**Kick-off memo: heavy handling robot on a floor track**

We build handling cells for foundries and machining plants. Our customers want one robot to serve a whole row of machines, so we need our own six-axis industrial arm on a linear floor track. We plan 60 a year, at a middle price: cost counts, but a standstill costs the user more.

**Work**
- Carry 280 kg, gripper included, at 3.1 m from the arm's vertical axis to its wrist centre. The load's centre lies up to 250 mm in front of the tool flange and 150 mm off its axis.
- The track is about 11 m long and gives at least 8 m of travel. An 8 m move takes no more than 10 s.
- Serve both sides and both ends of the track, with no dead sector.
- Bring the wrist centre to 3.3 m above the floor at 2.5 m out, and down to 0.8 m at 2 m out.
- The arm's three main axes reach 90°/s with a light load.

**Site**
- The fixed track fits a strip of 12.5 x 2 m. Its lengths come through the doors at under 2 m each.
- The hall crane lifts 2.5 t.
- The floor takes M20 anchors. The supply is 400 V three-phase, 32 A.
- Grippers fit ISO 9409-1-200-6-M12.
- The cell's stop buttons, gate and teach pendant connect from outside the fence.
- The air carries dust, chips and coolant mist, at 5 to 40 °C. Plants run two shifts.

**Faults**
A power cut must not drop the load. A control fault must not drive the carriage off its track, or the arm beyond what its cables and joints allow.

Processes and suppliers are open.

# The design

**What the brief asks of the joints**

The load weighs 280 x 9.81 = 2,747 N. The flange stands 270 mm from the bend axis, so the load's centre is up to √(520² + 150²) = 541 mm from it: 1.49 kN·m. With the wrist level, the load acts 3.1 + 0.52 = 3.62 m from the waist axis. These figures, and the height of the work, settle the layout.

**Decisions**

1. **A parallel-link arm.** In a plain serial arm, the shoulder motor carries the load's whole moment: 2,747 x (2.73 + 0.52) = 8.9 kN·m before the arm's own weight. One 40 N·m motor through 228:1 at 85% gives about 7.7. An elbow drive out at the elbow would add 130 kg there. I put both drives on the shoulder axis instead. The elbow motor turns a 325 mm crank, and a rear link passes the moment to the forearm's tail. The shoulder then lifts only the lower arm and the weight that hangs at the elbow, about 7.5 kN·m by estimate. A 30 kN gas spring on a 90 mm lever takes up to 2.7 of that.

2. **Arm lengths.** The shoulder is 370 mm out and 950 up, the lower arm 1,050 long, and the forearm 1,705 long and 200 above the elbow. With 155° between the arms and the lower arm 76° forward, the wrist centre is 3.10 m out.

3. **A 615 mm riser.** With the arm straight on the carriage, the wrist reaches only 3.11 m high at 2.5 m out. The riser brings that to 3.72 m, and the wrist still gets down to 0.66 m at 2 m out. It is a welded frame of 120 mm box posts between 24.5 mm plates, which are ground after welding.

4. **Keeping the link's pull out of the reducers.** The elbow needs about 7.9 kN·m with the load's centre at the flange. At full stretch the link pulls 7.9 / (0.325 x sin 155°) ≈ 57 kN, and about 160 kN at the motor's 22 kN·m peak. A 220 mm roller bearing ties crank to lower arm, so this force returns inside the arm. Its static rating is 365 kN. The link turns on 50 mm pins, the elbow on an 85 mm shaft in two tapered bearings.

5. **Wrist motors behind the elbow.** Three 13 kg motors at the wrist would cost the elbow 39 x 9.81 x 1.705 = 650 N·m. Behind the elbow they help to balance the forearm. Spur gears drive three concentric tubes of 60, 40 and 25 mm; bevel and spur gears carry bend and twist on. With only the reducer's losses counted, roll gives 12 x 162 x 0.85 = 1.65 kN·m, and bend, whose drive passes more gears, 12 x 180 x 0.85 = 1.84.

6. **Speeds set the ratios.** At 4,000 rpm, 228:1 gives 105°/s at the shoulder and 260:1 gives 92°/s at the elbow, where 240:1 would lift 6% too little. The waist has 4 x 40 = 160:1 and is used up to 110°/s. Track, waist, shoulder and elbow share one motor size, so one spare serves all four. The amplifier limits the elbow's motor to 100 of its 115 N·m and the bend's to 25 of its 32, which keeps their joints' peaks at 22 and under 3.9 kN·m.

7. **More than a full turn at the waist.** A fixed stop post can't allow 360°. Here a dog under the turret tips a lever over, and the lever stops it only 186° to either side. In a crash the lever bends and is renewed. The harness rises through a 90 mm bore on the waist axis.

8. **Rack and pinion.** An 80 mm ball screw, fixed at both ends over 9 m, whirls near 270 rpm: 0.18 m/s at a 40 mm lead. A module 4 rack has no such limit and joins end to end. About 2,900 kg at 1.5 m/s² needs 4.4 kN; the drive is rated at 8 kN.

9. **Seven bed sections of 1,596 mm pitch.** Each has two 300 x 200 x 8 box beams. Rail and rack seats are milled after welding. The rails bridge the splices and butt over the feet, so a splice can't leave a step in the running surface.

10. **The cabinet rides on the carriage.** On the floor, it would send seven motors' leads through the energy chain. Now the chain carries three: mains, cell circuits and pendant.

**Materials and making at 60 a year**

- Base, turret, lower arm, crank, rear link, wrist body and wrist head: ductile iron, sand-cast and milled. Cores give hollow shapes, and patterns suit this volume. The lower arm's general wall is 11 mm, the turret's 16.
- Forearm, extension and wrist cover: cast aluminium A356, heat-treated to T6. Iron of the same section would weigh 2.6 times as much, far out on the elbow.
- Bed and riser: S235 plate and box section, welded, then machined on the faces that matter.
- Covers, trough and cabinet: laser-cut sheet, bent where needed.
- Pins and elbow shaft: 42CrMo4. Gears and wrist shafts: 16MnCr5, case-hardened. The motor pinions and their wheels have ground flanks, which is work for a gear shop.
- Bought: motors with brakes and absolute encoders, reducers, rails, bearings, bevel gears, gas spring, energy chain and electronics.

**Cables and grease**

- Two wrist cables, 18 and 12 mm, pass through four clamps, with a free loop at shoulder and elbow. In both loops each cable wears a braided aramid sleeve, slipped on before the plugs and tied at its ends.
- An electric pump feeds six runner blocks and the felt pinion that greases the rack, for two-shift running.

**Order of assembly**

1. Line up the bed sections, mill the packers to the measured gaps, and bolt the splices.
2. Fit rails, racks, covers, trough, runner blocks and end plates.
3. Fit carriage, track drive, cabinet, riser and energy chain.
4. Join base, waist reducer and turret, and bolt them to the riser.
5. Lower in the arm; bring the linkage in from the rear, and reducers, shoulder plates and motors from the sides.
6. Fit gas spring, forearm and elbow shaft. Grind the elbow's shims and washers to measure, then charge the spring.
7. Add wrist shafts, motors, extension and wrist.

For service, the gas spring comes out through the lower arm's open fork with the elbow joint left closed.

**Check against the brief**

| Target | Verdict |
|---|---|
| 3.1 m reach | Met: 3.10 m |
| 280 kg there | To be tested. With the load at its furthest offset, the elbow needs about 7.9 + 2.747 x (0.541 - 0.270) = 8.6 kN·m. Holding takes 33 of the motor's 40 N·m. For lifting, 240:1 would give only 8.15; 260:1 gives 40 x 260 x 0.85 = 8.8 kN·m. That is only 2% above a need built on estimated weights, so a lift with the full load is to be tested |
| Load offset | To be tested: roll and bend each need up to 1.49 kN·m plus roughly 0.1 for the wrist head, 1.59 in all. At 2% lost in each gear pair, roll keeps 1.65 x 0.98 = 1.62 behind its one pair. Behind its four, bend would keep only 1.52 with a 27:1 reducer; with 30:1 it keeps 1.84 x 0.98⁴ = 1.69, but turns a tenth slower. Gear losses and the head's weight are guesses, so roll and bend are both to be tested. Twist is met: 0.41 against 0.95 |
| Track about 11 m, 8 m travel | Met: 11.2 m and 8.7 m |
| 8 m in 10 s | Met: about 8.7 s at 1 m/s |
| No dead sector | Met: 370° |
| Wrist heights | Met: 3.72 m and 0.66 m |
| 90°/s, light load | Met: 110, 105 and 92°/s |
| Strip 12.5 x 2 m | Met: 11.25 x 1.65 m, over the bolt heads |
| Lengths under 2 m | Met: 1.6 m |
| 2.5 t crane | Arm about 1.6 t by estimate; to be weighed |
| M20 anchors | Holes provided, two a foot; their pull is to be checked for each floor |
| 32 A supply | Not shown: 18,000 / (√3 x 400) = 26 A holds only at a power factor of 1. Below 0.81 the draw passes 32 A, so the amplifiers' power factor is to be worked out, and a mains choke added if needed |
| Tool flange | Met: six standard M12, with five more between them |
| Cell connections | Met: fixed box at the trough's rear end |
| Dust and mist | To be tested; joints have lip seals, and the electronics sit behind a gasketed door |
| 40 °C | To be tested: the closed cabinet room runs an estimated 17 K warmer, at 57 °C. Much control gear is rated for less, so each unit's limit must be checked, and the room cooled if one falls short |
| Two shifts | Not shown: the lives of reducers, bearings and gears are still to be worked out |
| Power cut | Every motor has a brake; holding is to be tested. The brakes' torque isn't specified yet: the elbow's must hold 8,600 / 260 = 33 N·m |
| Control fault | Partly missed: track, waist, shoulder and the angle between the arms have stops, but the wrist's three axes are limited by the controller alone. The safety unit must read their encoders itself and cut the power early enough for the brakes to stop each axis within its limit, which takes safety-rated encoders. Each axis's stopping angle is still to be worked out from its brake's torque and delay. Crash behaviour is to be tested: the carriage and its motor's rotor bring 2.1 kJ at 1 m/s, and 3.8 at the motor's top speed, so each of two buffers must take 3.8 / 2 = 1.9 kJ. A buffer of 100 x 150 mm would take 1.1. Those of 125 x 250 have 2.6 times its volume and take 2.8, or 2.1 with only the three quarters of their face that meet the carriage. A pair ends at 156 kN at most, which puts 320 MPa into the end plate; its S355 yields at 345. That leaves 8% on an estimated force: the buffer's force curve must confirm it before release, or the plate be made thicker |
| Middle price | Not costed |

Still open: the harness loops touch the arm's wall and the gas spring in part of the range, so the first harness must be watched through a cycle. The thicker cable carries 400 V, which is why both loops are sleeved. But a sleeve only delays the wear: clamps must be moved or guides added to keep the loops clear.

A trade-off I accept: six screws behind the wrist take only a short bit.

To the buyer: the model that follows doesn't have the wrist's power cut-off yet. This holds up its release, since people could be hurt without it.

design.py (build123d, millimetres) builds the pieces and their assembly, and ends with product, the parts list, where each made piece names the folder of its shop programs. Its other words: bodies: what moves as one, the first standing still; joins: how the copies of a body hold; joints: a tree, each at 0 in the pose drawn; stops: copies that meet at the end of a range; loops: pins that close a linkage; couples: gears, screws, belts and cables; followers: pushed along until they touch; cables: drawn only; order: each copy with the way it comes from, and how far; show: about six seconds of the product at work; stands: false if it is held, hung or bolted down; mounted: what a wall, door or bench holds; pushed: stays until it is moved on; carries: the load of its use; yearly: how many are made in a year; spec: the ratings, loads, sizes and flows of such a product; drives: what moves each axis; tools: tool points with their payload. Part 1 of 6:

FILE: design.py
"""Six-axis parallel-link arm, 280 kg at 3.1 m, on a riser and an 11 m rack-and-pinion floor track."""

import math
from collections import defaultdict
from functools import cache

from build123d import *


# ---------------------------------------------------------------- axes and pose
SHOULDER_OUT, SHOULDER_UP, ARM_LENGTH, ELBOW_UP, FOREARM_LENGTH, FLANGE_OUT = 370, 950, 1050, 200, 1705, 270
CRANK_LENGTH = 325
WAIST_ANGLE, ARM_LEAN = 3, 54
WAIST_SWING, LEAN_BACK, LEAN_FORWARD, RAISE, LOWER, BEND_SWING = 185, 75, 76, 90, 134, 125
FOLDED, STRETCHED = 32, 155  # least and greatest angle between lower arm and forearm
OVERRUN, SQUEEZE = 1, 1.5  # degrees: the stops are met so far beyond a range, and their pads give so far
TRAVEL = (-8650, 50)  # leaves about 160 at each end to brake in before the buffers

# ---------------------------------------------------------------- shop sizes
DRAFT, LEAD_IN = 1.5, 0.5
SEAT, PRESS, SLIP, RUN = 0.01, 0.02, 0.04, 0.1  # on the diameter: a k5 bearing seat, a tight seat, a pilot, the gap inside a bought unit
PITCH = {3: 0.5, 4: 0.7, 5: 0.8, 6: 1, 8: 1.25, 10: 1.5, 12: 1.75, 16: 2, 20: 2.5}
CLEAR = {3: 3.4, 4: 4.5, 5: 5.5, 6: 6.6, 8: 9, 10: 11, 12: 13.5, 16: 17.5, 20: 22}  # ISO 273 medium
SINK = {4: 8, 6: 11, 8: 15, 10: 18, 12: 20, 16: 26, 20: 33}  # DIN 974 counterbores
HEAD = {3: (5.5, 2.5), 4: (7, 3), 5: (8.5, 4), 6: (10, 5), 8: (13, 6), 10: (16, 8), 12: (18, 10), 16: (24, 14), 20: (30, 17)}  # ISO 4762: across, key
BUTTON = {4: (7.6, 2.2, 2.5), 5: (9.5, 2.75, 3), 6: (10.5, 3.3, 4), 8: (14, 4.4, 5)}  # ISO 7380: across, high, key
HEXAGON = {12: (18, 7.5), 20: (30, 12.5)}  # ISO 4017: across flats, high
CLINCH_HOLE = 5.4  # self-clinching nut M4
KEY = {15: (5, 5, 3, 16), 30: (8, 7, 4, 16), 50: (14, 9, 5.5, 36)}  # DIN 6885, by shaft: width, height, depth of the seat, length
SPLINES = {15: (0.6, 23), 30: (0.6, 48), 50: (1, 48)}  # involute, by shaft: module, teeth; under 20 MPa on the flanks at peak torque
SPLINE_PLAY, RUN_OUT = 0.03, 10  # between the flanks; the neck in which the hob runs out
DOWEL_D, DOWEL_LENGTH, LONG_DOWEL = 12, 30, 50
CIRCLIPS = {25: (23.9, 1.3, 1.2), 60: (57, 2.15, 2)}  # DIN 471, by shaft: the groove's diameter and width, thickness
DOWEL_SEAT = DOWEL_D - PRESS  # where a dowel stands in a hole that is open below

# ---------------------------------------------------------------- track
SECTIONS, SECTION, BED_FRONT = 7, 1596, 905  # a section is 127 rack teeth long
BED_REAR = BED_FRONT - SECTIONS * SECTION
FOOT, FOOT_X, FOOT_Y = (460, 600, 25), 433, 520
BEAM_W, BEAM_H, BEAM_WALL, BEAM_Y = 300, 200, 8, 305
BEAM_Z, BED_TOP = FOOT[2] + BEAM_H / 2, FOOT[2] + BEAM_H
BULKHEAD_T, PACKER_T, END_T = 20, 10, 25
BEAM_LENGTH, SEAT_LENGTH = SECTION - PACKER_T - 2 * BULKHEAD_T, SECTION - PACKER_T - 2
SPLICE_EAR, PACKER_IN, PACKER_WINDOW = (498, 45), 95, (240, 140)  # the ear's edge and top, which the trough hides
END_OUTLINE = [(470, 25, 4), (470, 260, 6), (532, 260, 4), (532, 460, 4)]
RAIL_Y, RAIL_W, RAIL_H, RAIL_PITCH, RAIL_SEAT = 405, 45, 38, 105, (60, 18)  # size 45 profile rail
RAIL_Z = BED_TOP + RAIL_SEAT[1]
LEDGE, RAIL_SEAT_Y = 4, 3  # rails and racks are set against a milled ledge
RAIL_JOINT, RAIL_GAP = 4.5 * RAIL_PITCH, 0.1  # the rails bridge the splices and butt over the feet
RAILS = {"Front rail": (-SECTION / 2, -RAIL_JOINT), "Rail": (-SECTION / 2, SECTION / 2), "Rear rail": (-RAIL_JOINT, SECTION / 2)}  # front and rear: one rail, cut in two
BLOCK, BLOCK_XS = (140, 86, 70), (345, -345, -1160)
RACK_MODULE, RACK_SIZE, RACK_SEAT, TRACK_TEETH = 4, 40, (40, 96), 24
DRIVE_X, DRIVE_Y = -630, 400  # the drive stands in the open, behind the riser on the far side
FELT_TEETH, FELT_BORE, FELT_STUD = 18, 12, (10, 14)  # the felt pinion that greases the mesh
RACK_Y, RACK_Z, RACK_SCREW_Y = DRIVE_Y - RACK_MODULE * TRACK_TEETH / 2, BED_TOP + RACK_SEAT[1], 21
RACK_SEAT_Y = 28
COVER_W, COVER_T, COVER_Z = 690, 4, 387
BRIDGE_HALF, BRIDGE_W, BRIDGE_T = 285, 80, 5
TROUGH_W, TROUGH_H, TROUGH_LIP, TROUGH_Y, TROUGHS, SHEET = 330, 105, 15, -665, 13, 2
OUTRIGGER, OUTRIGGER_X = (40, 5, 375), 523
TROUGH_Z = FOOT[2] + OUTRIGGER[0]
VANE, VANE_Z = (120, 25, 10), 195
# At the motor's top speed, 1.34 m/s, 2900 kg and the rotor bring 3.8 kJ: two buffers take it and end at 156 kN at most, 320 MPa in the end plate.
# They stand a little outside the rails, clear of rack and cover
BUFFER_D, BUFFER_LENGTH, BUFFER_Y, BUFFER_Z = 125, 250, 420, 395
CHAIN_W, CHAIN_H, CHAIN_R, CHAIN_X, CHAIN_LINKS = 250, 75, 250, 275, (86, 9, 4)  # links below, in the loop and above
CHAIN_PITCH = 2 * CHAIN_R * math.sin(math.pi / 2 / CHAIN_LINKS[1])
CHAIN_Z, CHAIN_TAB = TROUGH_Z + SHEET + CHAIN_H / 2 + CHAIN_R, (70, 6)

# ---------------------------------------------------------------- carriage, cabinet and riser
DECK_Z, DECK_T, DECK_FRONT, DECK_REAR, DECK_HALF, DECK_WING = 445, 40, 430, -1210, 460, (-540, -510)
SPACER, SPACER_X = (135, 86, DECK_Z - DECK_T - RAIL_Z - BLOCK[2]), 17.5  # the outer spacers end flush with the deck, and meet the buffers with it
DECK_SINK, ACCESS_D, FITTING_LENGTH = 16, 17, 18
SKIRT, SWITCH_X, SWITCH_PLATE = (440, 130), -495, (60, 225, 5)
CABLE_BOX, CABLE_BOX_X = (660, 235, 185), -875
BRACKET_W, BRACKET_T = 170, 5
CABINET, CABINET_X, CABINET_Y, LIP, BACK_T = (530, 740, 585), -845, -135, 26, 4
FAN_HOOD, FAN_HOOD_Z = (110, 620, 230), 440
# A partition parts the cabinet into a sealed room behind the door and a duct between the fans and the side slots
PARTITION_X, FRAME_W, DOOR_T, DOOR_GAP, GASKET_T, HEAT_SINK = 8, 30, 3, 3.5, 5, 70
HINGE_H, HINGE_T, HINGE_REACH, HINGE_ZS = 60, 6, 48, (90, CABINET[2] - 90)
RISER_H, RISER_PLATE, RISER_TOP, RISER_FOOT, RISER_FRAME = 615, 24.5, 790, 820, 720
POST, GIRDER_H, POST_WALL = 120, 140, 8
POST_AT, POST_LENGTH, GIRDER_LENGTH = (RISER_FRAME - POST) / 2, RISER_H - 2 * RISER_PLATE, RISER_FRAME - 2 * POST
BASE_Z = DECK_Z + RISER_H

# ---------------------------------------------------------------- base and turret, heights from the base's underside
BASE_SIDE, BASE_FLANGE, BASE_H, BASE_DECK, SPOT = 740, 42, 225, (95, 130), 2
BOX_REAR, BOX_HALF, BOX_H, BOX_PLATE_T = -600, 190, 232, 3
SIDE_BLOCK, BASE_COVER, BASE_COVER_Z = (230, 724, 212), (184, 146), 125
WAIST_R, WAIST_PILOT, WAIST_SPIGOT, DISC_R, DISC_Z = 260, 200, 430, 325, 300
DOG, DOG_R = (44, 50, 60), 290
DOG_FOOT, DOG_SCREW_X, DOG_SINK, DOG_ROOT = 28, 45, 16, 4  # the dog's foot is let into the turret like a key
# In the far side block stands a lever that the dog tips over, so that the waist is stopped only beyond half a turn. It bears the motor's peak torque, 42 kN, at 180 MPa.
# In a crash it bends over its fulcrum, at 120 to 170 kN for 70 mm, takes the 10 kJ of arm and load at full reach and speed, and is then renewed
SWING_STOP, SWING_Y, SWING_Z, SWING_PIVOT = (230, 66, 40), 310, 65, (24, 45, 27)  # long, wide, thick; its pivot's diameter, shoulder and thread
SWING_HEEL, SWING_FULCRUM, SWING_TIP, SWING_PLAY, SWING_FLARE = 50, 60, 30, 1.5, 58  # from the pivot; the tip's width; to each side of the pivot; degrees to which it may bend
SWING_PAST, SWING_TAPER = math.radians(WAIST_SWING + OVERRUN - 180), math.atan2((SWING_STOP[1] - SWING_TIP) / 2, SWING_STOP[0] - SWING_FULCRUM)
DOG_EDGE = (SWING_Y * math.tan(SWING_PAST) + DOG[0] / 2 / math.cos(SWING_PAST), DISC_Z - DOG[2] - SWING_Z)  # from the pivot, where the dog meets the lever's flank
SWING_FLANK = SWING_STOP[1] / 2 * math.cos(SWING_TAPER) + SWING_FULCRUM * math.sin(SWING_TAPER)
SWING_ANGLE = math.degrees(math.atan2(*DOG_EDGE) + math.asin(SWING_FLANK / math.hypot(*DOG_EDGE)) - SWING_TAPER)
GEAR_ROOM_Z, TURRET_FLOOR, WAIST_MOTOR_Z = 338, 366, 378
WAIST_MODULE, WAIST_TEETH, WAIST_MOTOR_ANGLE, WAIST_GEAR_Z = 3, (22, 88), 150, 306
WAIST_FACE, WAIST_GEAR_BORE = 24, 136
TUBE_D, TUBE_BORE, SEAL = 110, 90, (130, 12)
CHEEK_R, CHEEK_IN, CHEEK_OUT, CHEEK_BORE, TURRET_LIP, TURRET_WALL = 272, 255, 335, 452, 730, 16
TURRET_ROWS = [(0, 0, 470), (235, 6, 468), (272, 8, 450), (304, 11, 392), (330, 18, 305)]  # y, inset, x of the chin
FORK_Y, FORK_Z, FORK_XS, FORK_PLATE, FORK_LOOP = 342, 450, (-75, 345), (170, 110, 25), (185, 110, 30)
FORK_PAD_T, GUARD_X = 48, -2
HUB_Y, HUB_R, HUB_PILOT, CARRIER_Y, CARRIER_PILOT = 202, 240, 370, 320, 240
PLATE_Y, MOTOR_Y = 357, 365
BALANCER_UP, TONGUE_HALF, BALANCER_PIN_D, CLEVIS_HALF = 90, 16, 25, 34
TONGUE_RIB, RIB_HALF, TONGUE_REAR, TONGUE_FRONT = 22, 40, 104, 292
STOP_PAD, STOP_SINK, BACK_STOP_Z, FRONT_STOP_Z = (80, 50, 20), 15, 212, 787
BALANCER_LENGTH = math.sqrt(ARM_LENGTH**2 + BALANCER_UP**2 - 2 * ARM_LENGTH * BALANCER_UP * math.cos(math.radians(ARM_LEAN)))
BALANCER_LEAN = math.degrees(math.asin(ARM_LENGTH * math.sin(math.radians(ARM_LEAN)) / BALANCER_LENGTH))

# ---------------------------------------------------------------- lower arm, crank and link
ARM_HALF, ARM_WALL, ARM_HUB_R, ARM_FLANGE_Y, ARM_SLOT, FORK_HALF = 165, 11, 195, 158, 58, 112
ARM_BACK, CHANNEL_X, CHANNEL_HALF = -118, -58, 29  # the arm's back, and the floor and half width of the channel in which the rear link lies at full reach
ELBOW_R, ELBOW_Y, ELBOW_SEAT_Y, LUG_HALF, EYE_SLOT = 91, 270, 160, 106, 26
ARM_BOSSES, ARM_BOSS_Y = [(70, 820), (-25, 868), (18, 724), (-72, 772)], 173
CRANK_T, CRANK_WEB, CRANK_BOSS = 30, 58, 62
JOURNAL_D, JOURNAL_Y, JOURNAL_END, JOURNAL_BOSS = 232, 160, 195, 26  # the bearing that ties the crank to the lower arm
ELBOW_BORE, ELBOW_SHIM_T, ELBOW_WASHER_T, LINK_BORE, LINK_WASHER_T, LINK_NOSE = 106, 3, 16, 72, 16, 90
ELBOW_BUSH_D, ELBOW_COLLAR, ELBOW_SPIGOT, EYE_R = 100, 4, 3, 64
TAIL_R, TAIL_BOSS_R, TAIL_BUSH_D, TAIL_COLLAR, TAIL_SEAT = 72, 52, 80, 3, 125
LIP_SEALS = {"Waist": (TUBE_D, *SEAL), "Elbow": (ELBOW_BUSH_D, 120, 10), "Link": (58, LINK_BORE, 8)}  # shaft, seat, width
ELBOW_SEAL_Y = ELBOW_SEAT_Y - ELBOW_SHIM_T - LIP_SEALS["Elbow"][2] - 1
LINK_Y, LINK_HALF, LINK_EYE_R, LINK_SHOULDER, LINK_GAP = -98, 38, 60, 10, 4
TAIL_Y, TAIL_HALF = LINK_Y + LINK_HALF + LINK_GAP, 68
TAIL_NEAR, TAIL_FAR = -TAIL_Y - TAIL_COLLAR, TAIL_Y + TAIL_SEAT
BEARINGS = {"1844": (220, 270, 24), "33017": (85, 130, 36), "33010 pair": (50, 80, 48), "6012 pair": (60, 95, 36), "6906": (30, 47, 9), "6908": (40, 62, 12), "6002": (15, 32, 9)}  # bore, outside, width
CRANK_WINDOW = BEARINGS["1844"][1]
NEEDLES = {"HK1512": (15, 21, 12), "HK3012": (30, 37, 12)}

# ---------------------------------------------------------------- forearm, along its axis from above the elbow
CASE_OUTLINE = [(70, -117), (212, -76), (212, 105), (90, 225)]
CASE_REAR, CASE_FLOOR, CASE_FRONT, CASE_RIM, MOTOR_PLATE_T, HOOD_REAR = -255, -189, -176, 34, 20, -545
FOREARM_R, FOREARM_WALL, JOINT_X, JOINT_R, JOINT_T, JOINT_PILOT = 97, 14, 868, 158, 24, 176
ROLL_X, ROLL_PILOT, WRIST_X = 1328, 170, 1425
SHAFT_MODULE, SHAFT_TEETH, WHEEL_W, WHEEL_XS = 3, (30, 60), 18, (-213, -233, -253)  # roll, bend, twist
KEEPER, WHEEL_HOLE_D, THRUST_WASHER = (87, 130, 2), 22, (15, 28, 1.5)  # bore, outside, thick; a driver reaches the keeper's screws through the wheels' holes
TUBES = {"roll": (60, -145, 1290), "bend": (40, -100, 1240), "twist": (25, -55, 1190)}  # outside, from, to
TUBE_WALL, STUB, COUPLING_LENGTH, TUBE_FLOAT = 5, 40, 58, 0.5  # each tube ends in two welded spline couplings
HARNESS = {"power": (18, -8), "signal": (12, 11)}  # the wrist motors' two cables: diameter, place in the clamps
CABLE_CLAMP, CLAMP_BORE_Z, WRIST_BOX, WRIST_BOX_FLOOR, WRIST_PLUG = (44, 40, 36), 23, (110, 64, 40), 10, 35

# ---------------------------------------------------------------- wrist, from its centre
WRIST_BACK, WRIST_FLANGE_R, WRIST_FLANGE_T, NECK_R, NOSE = WRIST_X - FOREARM_LENGTH, 127, 24, 75, 94
SIDE_R, SIDE_IN, SIDE_FLOOR, SIDE_OUT, COVER_OUT, LOBE_OUT = 122, 141, 156, 185, 210, 198
BEND_Y, BEND_R, BEND_SEAT_R, BEND_PILOT, SIDE_PILOT, MITRE_BORE = 88, 119, 87, 186, 90, 100
HEAD_R, HEAD_DISC_Y, HEAD_WALL, HEAD_END, TWIST_PILOT, TWIST_OUT = 118, 66, 82, 192, 150, 246
SPUR_MODULE, SPUR_TEETH, SPUR_W, SPUR_YS = 2, (22, 32, 66), 12, (158, 173)  # pinion, idler, wheel; bend, twist
IDLER_X = -SPUR_MODULE * (SPUR_TEETH[1] + SPUR_TEETH[2]) / 2
CROSS_X = IDLER_X - SPUR_MODULE * (SPUR_TEETH[0] + SPUR_TEETH[1]) / 2
MITRE_FRONT, MITRE_BACK, SMALL_FRONT, END_PLAY = 38, 62, 15, 0.2  # from the cones' apex
STUD_HEAD_D, STUD_POCKET = 27, (187.5, 193)  # the cover holds the idler stud's outer end
THRUST, LARGE_THRUST, RETAINER = (15, 28, 4), (30, 47, 4), (41, 67, 1.5)  # bore, outside, width: AXK1528 and AXK3047, each between two AS washers; the plate behind the cross shaft's bearings
HOLDER_D, HOLDER_SEAT, HOLDER_BEARING_Y = 108, 66, 58  # carries the transfer mitre gear in the head

# Servos: square, length, pilot, bolt circle, screw, shaft, shaft length, key, cap length
LARGE_SERVO = dict(side=176, length=258, pilot=114.3, circle=200, screw=12, shaft=35, reach=70, key=10, cap=60)
SMALL_SERVO = dict(side=130, length=205, pilot=110, circle=145, screw=8, shaft=24, reach=70, key=8, cap=45)
GEARBOX_SHAFT, GEARBOX_H = dict(shaft=40, key=12), 190
SERVO_FLANGE, SERVO_COLLAR, O_RING, O_RING_GROOVE = 18, 8, (119, 2.5), (3.4, 1.9)

UP, DOWN, NEAR, FAR, FRONT, BACK = (0, 0, 1), (0, 0, -1), (0, -1, 0), (0, 1, 0), (1, 0, 0), (-1, 0, 0)
ABOVE, BELOW = (Align.CENTER, Align.CENTER, Align.MIN), (Align.CENTER, Align.CENTER, Align.MAX)
CUT = Mode.SUBTRACT


# ================================================================ places and patterns
def on(way, x=0, y=0, z=0):
    """A place on a face that looks along way."""
    return Plane((x, y, z), x_dir=FAR if way[0] else FRONT, z_dir=way).location


def up(z):
    return Pos(0, 0, z)


def turn(angle):
    return Rot(0, 0, angle)


def polar(r, angle):
    return r * math.cos(math.radians(angle)), r * math.sin(math.radians(angle))


def ring(r, count, start=0):
    return [Pos(*polar(r, start + 360 * k / count)) for k in range(count)]


def grid(xs, ys):
    return [Pos(x, y) for x in xs for y in ys]


def both(size):
    return -size, size


def row(pitch, count):
    return [pitch * (k - (count - 1) / 2) for k in range(count)]


def at(frames, places):
    """Each of the places in each of the frames."""
    return [frame * place for frame in (frames if isinstance(frames, list) else [frames]) for place in places]


def mirrored(half):
    return half + [(-p[0], *p[1:]) for p in reversed(half)]


FLIP = on(DOWN)
SECTION_PLACES = [Pos(BED_FRONT - SECTION * (k + 0.5), 0, 0) for k in range(SECTIONS)]
END_SCREWS = grid([y + d for y in both(BEAM_Y) for d in both(70)], both(70))
# Twelve M16 stand beside the beams, where a straight driver reaches them, and grip 68 kNm of roll at a splice
SPLICE_SCREWS, SPLICE_THREADS = (grid([side * 115], row(70, 3)) + grid([side * 478], (-55, -15, 25)) for side in both(1))
SPLICE_DOWELS = grid(both(BEAM_Y), [0])
BUFFER_PLACES, LIFTING_THREADS = grid(both(BUFFER_Y), [BUFFER_Z - BEAM_Z]), grid(both(140), [420 - BEAM_Z])
RAIL_XS = row(RAIL_PITCH, 15)
RAIL_SCREWS = {name: grid([x for x in RAIL_XS if start < x < end], [0]) for name, (start, end) in RAILS.items()}
RAIL_THREADS = grid([(x + RAIL_JOINT) % SECTION - SECTION / 2 for x in RAIL_XS], [0])
RACK_PLACE, RACK_SCREWS = Pos(0, RACK_Y, RACK_Z) * turn(180), grid(row(SECTION / 8, 8), [RACK_SCREW_Y])
BRIDGE_PLACES, BRIDGE_SCREWS = grid(both(SECTION / 4), [0]), grid([0], both(230))
TROUGH_SCREWS = [Pos(s * (SECTION / 4 - 10), s * (TROUGH_W / 2 - 22)) for s in (-1, 1)]
OUTRIGGER_SCREWS = [Pos(-s * 10, s * (TROUGH_W / 2 - 22)) for s in (-1, 1)]
CHAIN_ENDS = [-CHAIN_PITCH * CHAIN_LINKS[k] - CHAIN_TAB[0] / 2 for k in (0, 2)]
CHAIN_SCREWS = grid([0], both(95))
BLOCK_PLACES, BLOCK_SCREWS = grid(BLOCK_XS, both(RAIL_Y)), grid(both(30), both(30))
GREASE_PORTS = [on(way, way[0] * BLOCK[0] / 2, 0, 55) for way in (BACK, FRONT)]
GREASE_HOLE_XS, GREASE_HOLE_Y = (215, -215, -455), 435  # where each block's line passes the deck
GEARBOX_SCREWS, JACK_SCREW = ring(82.5, 4, 45), on(FAR, DRIVE_X, -DECK_WING[1], DECK_Z - DECK_T / 2)
FELT_PLACE = Pos(DRIVE_X - RACK_MODULE * (TRACK_TEETH + FELT_TEETH) / 2, DRIVE_Y, DECK_Z - DECK_T) * FLIP
RISER_SCREWS, RISER_DOWELS = grid(both(385), row(280, 3)) + grid(both(140), both(385)), grid([0], both(385))
BASE_SCREWS, BASE_DOWELS = grid(both(325), both(225)) + grid(both(225), both(325)), grid([345], both(150))
EYEBOLTS = grid(both(302), both(302))
SKIRT_XS = [DECK_FRONT - SKIRT[0] / 2 - k * (SKIRT[0] + 8) for k in range(2)]
EDGE_Z = DECK_Z - DECK_T / 2
SKIRT_PLACES = [on(NEAR, x, -DECK_HALF, EDGE_Z) for x in SKIRT_XS] + [on(FAR, x, DECK_HALF, EDGE_Z) * turn(180) for x in SKIRT_XS]
SKIRT_SCREWS, SWITCH_SCREWS = grid(both(130), [0]), grid(both(16), [0])
SWITCH_PLACES, SWITCH_DROP = [on(NEAR, SWITCH_X, -DECK_HALF, EDGE_Z), on(FAR, SWITCH_X, DECK_HALF, EDGE_Z) * turn(180)], Pos(0, -175)  # overtravel, home
CABLE_BOX_PLACE, CABLE_BOX_SCREWS = on(NEAR, CABLE_BOX_X, DECK_WING[1], EDGE_Z), grid(both(90), [0])
BRACKET_PLACE, BRACKET_SCREWS = Pos(CHAIN_X + CHAIN_ENDS[1], 0, DECK_Z), grid(both(35), [-428])
CABINET_PLACE, CABINET_SCREWS = Pos(CABINET_X, CABINET_Y, DECK_Z), grid(both(190), both(CABINET[1] / 2 - 17))
PANEL_SCREWS = [on(way, -15, way[1] * CABINET[1] / 2, z) for way in (NEAR, FAR) for z in (90, CABINET[2] - 90)]
PANEL_PLACES = [turn(a) * Pos(CABINET[0] / 2, 0, 0) for a in (0, 180)]
ROOF_EYES = [Pos(s * 215, s * 325, CABINET[2]) for s in (-1, 1)]
FAN_HOOD_SCREWS = at(on(FRONT, z=FAN_HOOD_Z), grid(both(FAN_HOOD[1] / 2 + 15), both(80)))
# Control gear on the partition, in the duct and on the door: y, z, wide, high, deep
CONTROLS = {"Arm amplifier": (145, 370, 320, 230, 130), "Track amplifier": (-90, 370, 90, 230, 130), "Processor rack": (-70, 135, 170, 190, 130),
            "Power supply": (85, 135, 80, 190, 130), "Safety unit": (235, 135, 170, 190, 130), "Main switch": (-250, 470, 110, 130, 130), "Cable entry": (-270, 200, 70, 320, 20)}
AMPLIFIERS = ["Arm amplifier", "Track amplifier"]
DUCT_GEAR, FAN_SHIFTS = {"Fan": (70, FAN_HOOD_Z, 120, 120, 38), "Braking resistor": (20, 150, 380, 150, 70)}, row(160, 3)
DUCT_UNITS = [(name, y + shift, z, wide, high) for name, (y, z, wide, high, _) in DUCT_GEAR.items() for shift in (FAN_SHIFTS if name == "Fan" else [0])]
DOOR_GEAR = {"Stop button": (-200, 470, 70, 70, 30), "Switch handle": (-CONTROLS["Main switch"][0], CONTROLS["Main switch"][1], 90, 90, 25)}
DOOR_FACE, CONTACT_BLOCK, SWITCH_SHAFT = DOOR_GAP + DOOR_T, 35, 8
DOOR_SCREWS = [on(FRONT, 0, (FRAME_W - CABINET[1]) / 2 + SHEET, CABINET[2] / 2 + z) for z in row(220, 3)]
HINGE_PLACES = [Pos(DOOR_FACE, CABINET[1] / 2, z) for z in HINGE_ZS]
HINGE_SCREWS = [[on(FAR, 10 - HINGE_REACH, 0, z) for z in both(18)], [on(FRONT, 0, 10 - HINGE_REACH, z) for z in both(18)]]  # into the shell, into the door
# The leads that the cable entry seals and grips, from the top, and their diameters
ENTRY = {"mains": 22, "arm power": 26, "arm signal": 16, "earth": 5, "fans": 4, "track motor": 16, "track encoder": 8, "resistor": 8, "cell": 12, "pendant": 8, "home": 6, "overtravel": 6, "lubricator": 6}
ENTRY_ZS = {name: 125 - sum(list(ENTRY.values())[:k]) - 9 * k - d / 2 for k, (name, d) in enumerate(ENTRY.items())}
CELL_BOX, CHAIN_LANES = (200, 150, 80), {"mains": 40, "cell": -10, "pendant": -45}
ROOF_PORTS = [Pos(-647 - CABINET_X, y - CABINET_Y, CABINET[2]) for y in (30, 110)]  # under the arm's sockets
# Earth points on a panel and on the deck, each looking into the cabinet
PANEL_EARTH, DECK_EARTH = on(BACK, 0, 40, 535), Pos(120, -320)
LUBRICATOR_PLACE, LUBRICATOR_SCREWS = on(NEAR, 0, -POST / 2, 270), grid(both(30), [-62])
BOX_PLACE, BOX_SCREWS = on(BACK, BOX_REAR, 0, BOX_H / 2) * turn(180), grid(row(168, 3), both(100))
SOCKET_PLACES, SOCKET_SCREWS, SOCKET_FLANGE = grid((-110, -30), [0]), grid(both(16), both(65)), 5  # size 24B bulkhead housing: four M4 on 130 x 32
BATTERY_PLACE, BATTERY_SCREWS = Pos(85, 0), grid([0], both(68))
BOARD, BOARD_SCREWS, STANDOFF = (100, 70, 1.6), grid(both(44), both(29)), 10
BOARD_INLET, BOARD_OUTLETS = (-28, 20), [(x, -22) for x in row(11, 7)]
WAIST_CARRIER_SCREWS, WAIST_CASE_SCREWS, WAIST_GEAR_SCREWS, TUBE_SCREWS = ring(160, 18), ring(240, 24, 7.5), ring(82, 6), ring(66, 4, 45)
WAIST_MOTOR = Pos(*polar(WAIST_MODULE * sum(WAIST_TEETH) / 2, WAIST_MOTOR_ANGLE), WAIST_MOTOR_Z) * turn(WAIST_MOTOR_ANGLE + 180)
DOG_PLACE, DOG_SCREWS, RIM_THREADS = on(DOWN, 0, -DOG_R, DISC_Z), grid(both(DOG_SCREW_X), [0]), [on(NEAR, x, -DISC_R, 338) for x in (-40, -5)]
SWING_PLACE = on(NEAR, 0, SWING_Y, SWING_Z)
BASE_COVER_PLACE, BASE_COVER_SCREWS = on(NEAR, y=-SIDE_BLOCK[1] / 2) * Rot(-DRAFT, 0, 0) * Pos(0, BASE_COVER_Z), grid(both(80), both(61))
BLANKING_PLATE, SPARE_INLET_D = (70, 166), 20.5  # covers two spare inlets for M20 glands
BLANKING_PLACE, BLANKING_SCREWS, SPARE_INLETS = on(NEAR, BOX_REAR + 70, -BOX_HALF) * Rot(-DRAFT, 0, 0) * Pos(0, 105), grid([0], both(70)), grid([0], both(26))
TURRET_NIPPLES = [Pos(*polar(170, a), TURRET_FLOOR) for a in (215, 255)]
TURRET_DRAINS = [Pos(*polar(276, a), 404) for a in (25, 185, 210, 335)]  # they also take the fixture's studs
SIDES = [on(NEAR), on(FAR) * turn(180)]
PLATE_SCREWS, HUB_SCREWS, JOURNAL_SCREWS = ring(245, 12, 15), ring(210, 24, 7.5), ring(92, 18)
CARRIER_SCREWS = [Pos(*polar(145, group + step)) for group in (105, 225, 345) for step in row(15, 7)]
PLATE_THREADS, PLATE_LUG = ring(245, 6) + ring(245, 2, 141), turn(99) * Pos(CHEEK_R + 10, 0, PLATE_Y - 2)  # jacking and equipment threads; the lug for the mastering gauge
PLATE_BOSSES, PLATE_BOSS_Y = [Pos(*polar(205, a)) for a in (25, 70, 115, 245, 290, 320)], PLATE_Y + 6
PLATE_NIPPLES = [Pos(*polar(145, a)) for a in (45, 285)]  # over the carrier's grease inlet and outlet
FORK_PLACES, FORK_SCREWS = [on(way, x, way[1] * FORK_Y, FORK_Z) for way in (NEAR, FAR) for x in FORK_XS], grid((-5, 50), [0])
GROMMET_PLACES, GROMMET_D = [on(way, 125, way[1] * TURRET_ROWS[-1][0], 590) for way in (NEAR, FAR)], 44
GUARD_SCREWS = [on(FAR, GUARD_X, -CHEEK_IN, FORK_Z + z) for z in both(25)] + [on(FAR, 125, -CHEEK_IN, 866)]
HUB_THREAD, TIE_THREADS = Rot(0, 29, 0) * on(FRONT, ARM_HUB_R, 80), [on(NEAR, x, -TURRET_ROWS[-1][0], 532) for x in (100, 116)]
ARM_PADS = [on(way, x, way[1] * ARM_BOSS_Y, z) for way in (NEAR, FAR) for x, z in ARM_BOSSES]
# Stop pads: two on the turret's tongue for the shoulder, and two in the arm's channel for the rear link's nose and shank
LEANS = [Pos(SHOULDER_OUT, 0, SHOULDER_UP) * Rot(0, a, 0) for a in (-LEAN_BACK - OVERRUN, LEAN_FORWARD + OVERRUN)]
SHOULDER_STOPS = [LEANS[0] * on(FRONT, ARM_BACK - STOP_PAD[2], 0, BACK_STOP_Z), on(FRONT, TONGUE_FRONT, 0, FRONT_STOP_Z)]
ELBOW_STOPS, STOP_SCREWS = [on(BACK, CHANNEL_X, LINK_Y, z) * turn(90) for z in (278, 540)], grid(both(25), [0])
# One clamp leads the harness through the hub's slot; the next lets it go beside the shoulder's axis, so that the arm bends it and doesn't pull it
TONGUE_CLAMP, PIVOT_CLAMP = on(FAR, 226, TONGUE_HALF, 820) * turn(216), on(FAR, SHOULDER_OUT - 12, RIB_HALF, SHOULDER_UP + 4) * turn(205)
# In the arm, each clamp points along its bight: the shoulder's bows forward, and the elbow's rolls up in the front of the arm as the forearm rises
ARM_CLAMPS = [on(NEAR, x, ARM_HALF - ARM_WALL, z) * turn(angle) for x, z, angle in ((100, 410, 30), (-35, 620, -60))]
HARNESS_R = 55  # of the fixed bend between them, at the clamps' middle
CABLE_CLAMP_SCREWS, WRIST_BOX_PLACE, WRIST_BOX_SCREWS = grid([0], both(12)), on(FAR, -195, TAIL_HALF, -ELBOW_UP - 5) * turn(180), grid(both(44), [0])
WRIST_INLETS = [on(NEAR, x, -WRIST_BOX[1] / 2, WRIST_BOX[2] / 2) for x in both(22)]
ELBOW_CAP_SCREWS, ELBOW_END_SCREWS, LINK_CAP_SCREWS = ring(78, 4, 45), ring(28, 4), ring(49, 4, 45)
JOINT_SCREWS, ROLL_CASE_SCREWS, ROLL_CARRIER_SCREWS = ring(136, 12, 0), ring(132, 12, 15), ring(99, 24, 7.5)
WRIST_MOTOR_ANGLES = (90, 180, 0)  # roll, bend, twist
WRIST_MOTORS = [Pos(*polar(SHAFT_MODULE * sum(SHAFT_TEETH) / 2, a)) for a in WRIST_MOTOR_ANGLES]
CASE_SCREWS = [Pos(*p) for p in mirrored([(58, -99), (192, 92), (140, 145), (88, 198)])]
CASE_DOWELS, KEEPER_SCREWS = grid(both(166), [120]), ring(56, 4, 45)
DOWEL_SLOT = 14  # one dowel places the motor plate; the other, in a slot this long along their line, only keeps it from turning
HOOD_SCREWS = [on(way, CASE_REAR - MOTOR_PLATE_T / 2, way[1] * CASE_OUTLINE[1][0], z) for way in (NEAR, FAR) for z in (-64, -30, 72)]
CLAMP_PLATE_PLACE, CLAMP_PLATE_SCREWS = on(NEAR, y=-CASE_OUTLINE[1][0]), grid([-205], (-55, 40))
CLAMP_PLACE, CLAMP_SCREWS = Pos(-365, -205), grid([0], both(38))
CASE_NIPPLES, CASE_PLUGS = at(on(FRONT, CASE_FRONT), grid(both(172), [0])), at(on(FRONT, CASE_FRONT), [Pos(0, 208), Pos(-160, 92)])
FOREARM_PADS = [on(NEAR, x, -128, -20) for x in (-45, 0)] + [Pos(x, 0, FOREARM_R + 10) for x in (290, 440, 610)] + [up(146)]
EXTENSION_PADS = [on(FAR, 0, FOREARM_R + 10, x) for x in (1000, 1140)]
BEND_CARRIER_SCREWS, BEND_CASE_SCREWS = [Pos(*polar(78, a)) for a in row(22.5, 13)], ring(105, 16, 11.25)
SIDE_SCREWS = [Pos(*polar(112, a)) for a in row(60, 5)] + grid([-140], both(52))
RETAINER_SCREWS = ring(29.5, 6)[1:]
BEND_WHEEL_SCREWS, BEND_WHEEL_SINK = ring(30, 4, 45), 5  # the wheel slides into the reducer's input on its key, and is screwed to its end face
TWIST_CASE_SCREWS, FLANGE_SCREWS = ring(102, 12, 15), ring(75, 10, 18)
# ISO 9409-1-200-6-M12: centring bore 125 H7 and pin hole 12 H7; five more M12 lie between the six
TOOL_DOWEL, *TOOL_SCREWS = ring(100, 12)
TOOL_BORE, TOOL_PIN = 125, 12


def servo_screws(servo):
    return ring(servo["circle"] / 2, 4, 45)


def unit_screws(wide, high, hand=1):
    return [Pos(s * (wide / 2 - 10), s * hand * (high / 2 - 10)) for s in (-1, 1)]


# ================================================================ outlines and features
def outline(points):
    """A face through corners (x, y) or (x, y, radius), anticlockwise."""
    corners = []
    for before, here, after in zip(points[-1:] + points, points, points[1:] + points[:1]):
        p = Vector(here[:2])
        a, b = (Vector(before[:2]) - p).normalized(), (Vector(after[:2]) - p).normalized()
        r, half = sum(here[2:]), math.radians(a.get_angle(b)) / 2
        corners.append([p + a * (r / math.tan(half)), p + (a + b).normalized() * (r / math.sin(half) - r), p + b * (r / math.tan(half))] if r else [p])
    return closed(corners)


def closed(corners):
    """A face from points and three-point arcs, joined by lines; it looks along +z."""
    edges = []
    for here, after in zip(corners, corners[1:] + corners[:1]):
        edges += [Edge.make_three_point_arc(*here)] if len(here) == 3 else []
        edges += [Edge.make_line(here[-1], after[0])] if (Vector(here[-1]) - Vector(after[0])).length > 1e-6 else []
    face = Face(Wire(edges))
    return face if face.normal_at().Z > 0 else closed([c[::-1] for c in corners[::-1]])


def belt(circles, inset=0):
    """The face inside a belt laid anticlockwise round circles (x, y, r); a negative r is a hollow."""
    circles = [(x, y, r - inset) for x, y, r in circles]
    normals = [math.degrees(math.atan2(b[1] - a[1], b[0] - a[0]) - math.acos((a[2] - b[2]) / math.dist(a[:2], b[:2]))) for a, b in zip(circles, circles[1:] + circles[:1])]
    arcs = []
    for (x, y, r), start, end in zip(circles, normals[-1:] + normals, normals):
        sweep = (end - start) % 360 - 360 * (r < 0)
        arcs.append([Vector(x, y) + Vector(polar(r, start + sweep * k / 2)) for k in range(3)])
    return closed(arcs)


def oblong(wide, high, r=0, x=0, y=0):
    return outline([(x + i * wide / 2, y + j * high / 2, r) for i, j in ((-1, -1), (1, -1), (1, 1), (-1, 1))])


def disc(r, x=0, y=0):
    return Pos(x, y) * Face(Wire.make_circle(r))


def polygon(flats, sides, r=0):
    return outline([(*polar(flats / 2 / math.cos(math.pi / sides), 360 * (k + 0.5) / sides), r) for k in range(sides)])


def folded(points, t):
    """The section of a sheet that lies to the left of a line of corners, bent with an inside radius of one thickness."""
    ways = [(Vector(b) - Vector(a)).normalized() for a, b in zip(points, points[1:])]
    right, left = [], []
    for p, a, b in zip(points, ways[:1] + ways, ways + ways[-1:]):
        bend, shift = a.cross(b).Z, Vector(-(a + b).Y, (a + b).X) * (t / (1 + a.dot(b)))
        radii = (0, 0) if abs(bend) < 1e-6 else (2 * t, t) if bend > 0 else (t, 2 * t)
        right.append((*p, radii[0]))
        left.append((p[0] + shift.X, p[1] + shift.Y, radii[1]))
    return outline(right + left[::-1])


BACKLASH, MITRE_BACKLASH = 0.1, 0.1  # off each gear's teeth
GROUND_FLANKS = dict(stock=0.1, grade="ISO 1328 grade 5", tip_relief=0.02)  # the motors' pinions and their wheels run at up to 18 m/s, and are ground after hardening


def backlash(module):
    return SPLINE_PLAY if module < SPUR_MODULE else BACKLASH / 2 if module == SPUR_MODULE else BACKLASH


def gear(module, teeth):
    """A spur gear's face: 20 degree involute, with a tooth on +x."""
    pitch = module * teeth / 2
    base, root, tip = pitch * math.cos(math.radians(20)), pitch - 1.25 * module, pitch + module
    involute = lambda r: math.tan(math.acos(base / r)) - math.acos(base / r)
    half = lambda r: math.degrees((math.pi * module / 2 - backlash(module)) / (2 * pitch) + involute(pitch) - involute(max(r, base)) + 0.12 * max(base - r, 0) / r)
    foot, corners = max(base, root), []
    for k in range(teeth):
        for side in (-1, 1):
            flank = [[polar(r, 360 * k / teeth + side * half(r)) for r in radii][::-side] for radii in ([root], [foot, 0.6 * foot + 0.4 * tip, tip])]
            corners += flank[::-side]
    return closed(corners)


def spline_sizes(d):
    """Diameters of a splined shaft's tips and of its neck, and of the hub's bore."""
    module, teeth = SPLINES[d]
    return blank(module, teeth), round(module * (teeth - 2.5) - 0.1, 1), math.floor(2 * module * (teeth - 1)) / 2


def spline_corners(d):
    """The broach's outline for a splined hub, with a gap on +x."""
    module, teeth = SPLINES[d]
    pitch = module * teeth / 2
    base, inner, outer = pitch * math.cos(math.radians(20)), spline_sizes(d)[2] / 2 - 0.1, pitch + 1.15 * module
    involute = lambda r: math.tan(math.acos(base / r)) - math.acos(base / r)
    half = lambda r: math.degrees(math.pi / 2 / teeth + involute(pitch) - involute(max(r, base)))
    radii = [inner + (outer - inner) * k / 3 for k in range(4)]
    return [polar(r, 360 * k / teeth + side * half(r)) for k in range(teeth) for side in (-1, 1) for r in radii[::-side]]


def stepped(start, outside, inside=(), edge=LEAD_IN):
    """The half section (r, z) of a turned piece from its steps (diameter, up to z), with a lead-in on each outer corner."""
    def stairs(steps):
        return [(d / 2, z) for (d, end), begin in zip(steps, [start] + [z for _, z in steps]) for z in (begin, end)]

    sharp, points = stairs(outside) + stairs(inside or [(0, outside[-1][1])])[::-1], []
    for before, here, after in zip(sharp[-1:] + sharp, sharp, sharp[1:] + sharp[:1]):
        p, a, b = Vector(here), Vector(here) - Vector(before), Vector(after) - Vector(here)
        size = min(edge, a.length, b.length)
        corner = [p - a.normalized() * size, p + b.normalized() * size] if a.cross(b).Z > 0 and here[0] else [p]
        points += [(round(q.X, 4), round(q.Y, 4)) for q in corner]
    return [p for p, q in zip(points, points[1:] + points[:1]) if p != q]


def pad(face, start, end, place=Pos(), mode=Mode.ADD, taper=0):
    """Extrudes a face between two heights of a place."""
    extrude(place * up(start) * face, end - start, taper=taper, mode=mode)


def spin(section, place=Pos(), mode=Mode.ADD):
    """Revolves a half section (r, z) or (r, z, radius) about the z of a place."""
    revolve(place * on(NEAR) * outline(section), Axis.Z.located(place), mode=mode)


def mound(face, high, edge=0, place=Pos(), draft=DRAFT):
    """A drafted body that rises from a face, with a rounded top edge."""
    with BuildPart() as body:
        extrude(face, high, taper=draft)
        if edge:
            fillet(body.edges().group_by(Axis.Z)[-1], edge)
    return place * body.part


def pillow(face, half, edge=0, draft=DRAFT):
    """A body on a face in x and z, drafted to both sides of the parting at y = 0."""
    with BuildPart() as body:
        add(mound(face, half, edge, on(NEAR), draft))
        mirror(about=Plane.XZ)
    return body.part


def holes(places, d, depth):
    with Locations(*places):
        Cylinder(d / 2, depth, align=BELOW, mode=CUT)


def tapped(places, m, depth):
    """Blind threads, with the tap drill 2.5 pitches deeper."""
    holes(places, m, depth)
    holes(places, round(m - PITCH[m], 1), depth + 2.5 * PITCH[m])


def counterbored(places, m, depth, sink):
    holes(places, CLEAR[m], depth)
    holes(places, SINK[m], sink)


def circlip_groove(d, start):
    floor, wide, _ = CIRCLIPS[d]
    spin([(floor / 2, start), (d, start), (d, start + wide), (floor / 2, start + wide)], mode=CUT)


def keyseats(d, *heights):
    wide, _, deep, long = KEY[d]
    for z in heights:
        pad(belt([(0, y, wide / 2) for y in both((long - wide) / 2)]), d / 2 - deep, d / 2 + 1, on(FRONT, z=z), CUT)


def keyway_size(d):
    """Width of a hub's keyway, and its floor from the axis."""
    servo = {s["shaft"]: s["key"] for s in (LARGE_SERVO, SMALL_SERVO, GEARBOX_SHAFT)}
    return (servo[d], d / 2 + 3.3) if d in servo else (KEY[d][0], d / 2 + KEY[d][1] - KEY[d][2] + 0.3)


def keyway(d, start, end):
    wide, floor = keyway_size(d)
    pad(oblong(floor, wide, x=floor / 2), start, end, mode=CUT)


def cut_teeth(module, teeth, start, end):
    pad(Face(Wire.make_circle(module * (teeth / 2 + 2)), [gear(module, teeth).outer_wire()]), start, end, mode=CUT)


def splined_bore(d, start, end):
    pad(outline(spline_corners(d)), start, end, mode=CUT)


def blank(module, teeth):
    return module * (teeth + 2) - 0.1


def servo_seat(servo, places, depth, thread):
    """Pilot bore, O-ring groove and four threads for a servo's flange."""
    holes(places, servo["pilot"], depth)
    wide, deep = O_RING_GROOVE
    for place in places:
        spin([(O_RING[0] / 2 + r, z) for r, z in ((0, -deep), (wide, -deep), (wide, 0), (0, 0))], place, CUT)
    tapped(at(places, servo_screws(servo)), servo["screw"], thread)


def turned(section):
    with BuildPart() as piece:
        spin(section)
    return piece.part


def hollow_section(wide, high, wall):
    return Face(oblong(wide, high, 2 * wall).outer_wire(), [oblong(wide - 2 * wall, high - 2 * wall, wall).outer_wire()])


# ================================================================ track
@cache
def make_foot_plate():
    with BuildPart() as foot:
        pad(oblong(*FOOT[:2], 10), 0, FOOT[2])
        holes(at(up(FOOT[2]), grid(both(180), [60 - FOOT[1] / 2])), CLEAR[20], FOOT[2])  # M20 floor anchors
        holes([Pos(0, 60 - FOOT[1] / 2, FOOT[2])], 20, FOOT[2])  # thread for the jack screw that levels the bed before grouting
    return foot.part


def box_section(wide, high, wall, length):
    with BuildPart() as tube:
        pad(hollow_section(wide, high, wall), -length / 2, length / 2, on(FRONT))
    return tube.part


@cache
def make_bed_beam():
    return box_section(BEAM_W, BEAM_H, BEAM_WALL, BEAM_LENGTH)


BED_HALF = BEAM_Y + BEAM_W / 2
SPLICE_OUTLINE = [(SPLICE_EAR[0], -BEAM_H / 2, 10), (*SPLICE_EAR, 10), (BED_HALF, SPLICE_EAR[1], 6), (BED_HALF, BEAM_H / 2, 2 * BEAM_WALL)]


@cache
def make_bulkhead():
    """Closes both beams of a section, and takes the next section."""
    with BuildPart() as plate:
        pad(outline(mirrored(SPLICE_OUTLINE)), 0, BULKHEAD_T)
        holes(at(up(BULKHEAD_T), SPLICE_THREADS), 16, BULKHEAD_T)
        holes(at(up(BULKHEAD_T), SPLICE_SCREWS), CLEAR[16], BULKHEAD_T)
        holes(at(up(BULKHEAD_T), SPLICE_DOWELS), DOWEL_D, BULKHEAD_T)
    return plate.part


@cache
def make_packer():
    """Two lie in each splice. With the sections lined up by their ledges and set to the rack's pitch, each is milled to its measured gap."""
    with BuildPart() as packer:
        pad(outline([(PACKER_IN, -BEAM_H / 2, 10), *SPLICE_OUTLINE, (PACKER_IN, BEAM_H / 2, 10)]), *both(PACKER_T / 2))
        pad(oblong(*PACKER_WINDOW, 20, BEAM_Y), *both(PACKER_T / 2), mode=CUT)
        holes(at(up(PACKER_T / 2), SPLICE_THREADS), CLEAR[16], PACKER_T)
    return packer.part


@cache
def make_end_bulkhead():
    """Closes both beams at an end of the bed, and takes the end plate."""
    with BuildPart() as plate:
        pad(oblong(2 * BED_HALF, BEAM_H, 2 * BEAM_WALL), 0, END_T)
        holes(at(up(END_T), END_SCREWS), 20, END_T)
    return plate.part

@cache
def make_end_plate():
    with BuildPart() as plate:
        pad(Pos(0, -BEAM_Z) * outline(mirrored(END_OUTLINE)), 0, END_T)
        holes(at(up(END_T), END_SCREWS), CLEAR[20], END_T)
        holes(at(up(END_T), BUFFER_PLACES + LIFTING_THREADS), 12, END_T)
    return plate.part


@cache
def make_rail_seat():
    with BuildPart() as seat:
        pad(oblong(SEAT_LENGTH, RAIL_SEAT[0], y=RAIL_SEAT_Y), -RAIL_SEAT[1], LEDGE)
        pad(oblong(SECTION, RAIL_SEAT[0], y=(RAIL_W - RAIL_SEAT[0]) / 2), 0, LEDGE, mode=CUT)
        holes(RAIL_THREADS, 12, RAIL_SEAT[1])
    return seat.part


@cache
def make_rack_seat():
    with BuildPart() as seat:
        pad(oblong(SEAT_LENGTH, RACK_SEAT[0], y=RACK_SEAT_Y), -RACK_SEAT[1], LEDGE)
        pad(oblong(SECTION, RACK_SIZE, y=RACK_SIZE / 2 - RACK_MODULE), 0, LEDGE, mode=CUT)
        tapped(RACK_SCREWS, 10, 22)
    return seat.part


RACK_TEETH = round(SECTION / math.pi / RACK_MODULE)
RACK_PITCH = SECTION / RACK_TEETH


@cache
def make_rack():
    """Its pitch line is the x axis; each end lies in the middle of a gap."""
    root, slope = 1.25 * RACK_MODULE, math.tan(math.radians(20))
    half = lambda y: (RACK_PITCH / 2 - BACKLASH) / 2 + y * slope
    teeth = [(x + s * half(y), y) for x in row(RACK_PITCH, RACK_TEETH) for s, y in ((-1, root), (-1, -RACK_MODULE), (1, -RACK_MODULE), (1, root))]
    with BuildPart() as rack:
        pad(outline(teeth + mirrored([(SECTION / 2 - 0.5, root), (SECTION / 2 - 0.5, RACK_SIZE - RACK_MODULE)])), 0, RACK_SIZE)
        counterbored(at(up(RACK_SIZE), RACK_SCREWS), 10, RACK_SIZE, 11)
    return rack.part


@cache
def make_cover_bridge():
    high = COVER_Z - BED_TOP
    with BuildPart() as bridge:
        pad(folded(mirrored([(BRIDGE_HALF, -high), (BRIDGE_HALF, 0)]), BRIDGE_T), *both(BRIDGE_W / 2), on(FRONT))
        holes(BRIDGE_SCREWS, 5, BRIDGE_T)
    return bridge.part


@cache
def make_track_cover():
    with BuildPart() as cover:
        pad(oblong(SECTION - 2, COVER_W, 3), -COVER_T, 0)
        holes(at(BRIDGE_PLACES, BRIDGE_SCREWS), CLEAR[6], COVER_T)
    return cover.part


OUTRIGGER_END = -BEAM_Y - BEAM_W / 2 - TROUGH_Y
OUTRIGGER_PLACE = on(NEAR, OUTRIGGER[0] / 2 + 2) * turn(180)


@cache
def make_outrigger():
    """An angle that carries the trough"""
    leg, wall, length = OUTRIGGER
    with BuildPart() as angle:
        pad(outline([(0, 0), (leg, 0), (leg, wall), (wall, wall), (wall, leg), (0, leg)]), -OUTRIGGER_END, length - OUTRIGGER_END)
        holes(at(OUTRIGGER_PLACE.inverse(), OUTRIGGER_SCREWS), 5, wall)
    return angle.part


@cache
def make_trough():
    with BuildPart() as trough:
        pad(folded(mirrored([(TROUGH_LIP - TROUGH_W / 2, TROUGH_H), (-TROUGH_W / 2, TROUGH_H), (-TROUGH_W / 2, 0)]), SHEET), *both(SECTION / 4 - 0.5), on(FRONT))
        holes(at(up(SHEET), TROUGH_SCREWS), CLEAR[6], SHEET)
        holes(at(Pos(CHAIN_ANCHOR, 0, SHEET), CHAIN_SCREWS), CLEAR[8], SHEET)
    return trough.part


TROUGH_PLACES = [SECTION_PLACES[0] * Pos(OUTRIGGER_X - SECTION / 2 * (k + 0.5), TROUGH_Y, TROUGH_Z) for k in range(TROUGHS)]
CHAIN_ANCHOR = min((CHAIN_X + CHAIN_ENDS[0] - p.position.X for p in TROUGH_PLACES), key=abs)


@cache
def make_switch_vane():
    with BuildPart() as vane:
        Box(*VANE)
    return vane.part


# ================================================================ carriage
GEARBOX_PILOT = 130


@cache
def make_carriage_plate():
    wing_x, wing_y = DECK_WING
    top = up(DECK_Z)
    with BuildPart() as plate:
        near = [(DECK_REAR, wing_y), (wing_x, wing_y), (wing_x, -DECK_HALF), (DECK_FRONT, -DECK_HALF)]
        corners = near + [(x, -y) for x, y in reversed(near)]
        pad(outline([(*c, 6) for c in corners]), DECK_Z - DECK_T, DECK_Z)
        counterbored(at(at(top, BLOCK_PLACES), BLOCK_SCREWS), 10, DECK_T, DECK_SINK)
        holes(at(top, grid(GREASE_HOLE_XS, both(GREASE_HOLE_Y))), CLEAR[10], DECK_T)
        holes([FELT_PLACE], FELT_STUD[0], DECK_T)
        holes(at(top, RISER_SCREWS), 16, DECK_T)
        holes(at(top, RISER_DOWELS), DOWEL_SEAT, DECK_T)
        holes([top * Pos(DRIVE_X, DRIVE_Y)], GEARBOX_PILOT + 3, DECK_T)  # with room to set the backlash
        tapped(at(top * Pos(DRIVE_X, DRIVE_Y), GEARBOX_SCREWS), 12, 24)
        holes([JACK_SCREW], 12, -wing_y - DRIVE_Y - GEARBOX_PILOT / 2)
        tapped(at(CABINET_PLACE, CABINET_SCREWS) + at(BRACKET_PLACE, BRACKET_SCREWS), 8, 18)
        tapped([CABINET_PLACE * DECK_EARTH], 6, 14)
        tapped(at(SKIRT_PLACES, SKIRT_SCREWS) + at(SWITCH_PLACES, SWITCH_SCREWS) + at(CABLE_BOX_PLACE, CABLE_BOX_SCREWS), 8, 18)
    return plate.part


@cache
def make_block_spacer():
    with BuildPart() as spacer:
        pad(oblong(*SPACER[:2], x=SPACER_X), -SPACER[2], 0)
        holes(BLOCK_SCREWS, CLEAR[10], SPACER[2])
    return spacer.part


@cache
def make_skirt():
    with BuildPart() as skirt:
        pad(oblong(*SKIRT, 4, y=(DECK_T - SKIRT[1]) / 2), 0, SHEET)
        holes(at(up(SHEET), SKIRT_SCREWS), CLEAR[8], SHEET)
    return skirt.part


@cache
def make_switch_plate():
    wide, high, thick = SWITCH_PLATE
    with BuildPart() as plate:
        pad(oblong(wide, high, 4, y=(DECK_T - high) / 2), 0, thick)
        holes(at(up(thick), SWITCH_SCREWS), CLEAR[8], thick)
        holes(at(up(thick) * SWITCH_DROP, SWITCH_SCREWS), CLEAR[6], thick)
    return plate.part


LID_SCREWS = grid(both(CABLE_BOX[0] / 2 - 16), both(80))
BOX_GLAND, LID_GLAND = on(NEAR, 0, -CABLE_BOX[1] / 2, 105), Pos(276, 0)


@cache
def make_cable_box():
    long, wide, high = CABLE_BOX
    with BuildPart() as box:
        pad(folded(mirrored([(LIP - long / 2, high), (-long / 2, high), (-long / 2, 0)]), SHEET), *both(wide / 2 - 2.5 * SHEET), on(NEAR))
        pad(folded(mirrored([(-wide / 2, high), (-wide / 2, 0)]), SHEET), *both(long / 2 - 2.5 * SHEET), on(FRONT))
        holes(at(up(high), LID_SCREWS), CLINCH_HOLE, SHEET)
        holes(at(on(FAR, 0, wide / 2, high + SHEET - DECK_T / 2), CABLE_BOX_SCREWS), CLEAR[8], SHEET)
        holes([BOX_GLAND], GROMMET_D, SHEET)
    return box.part
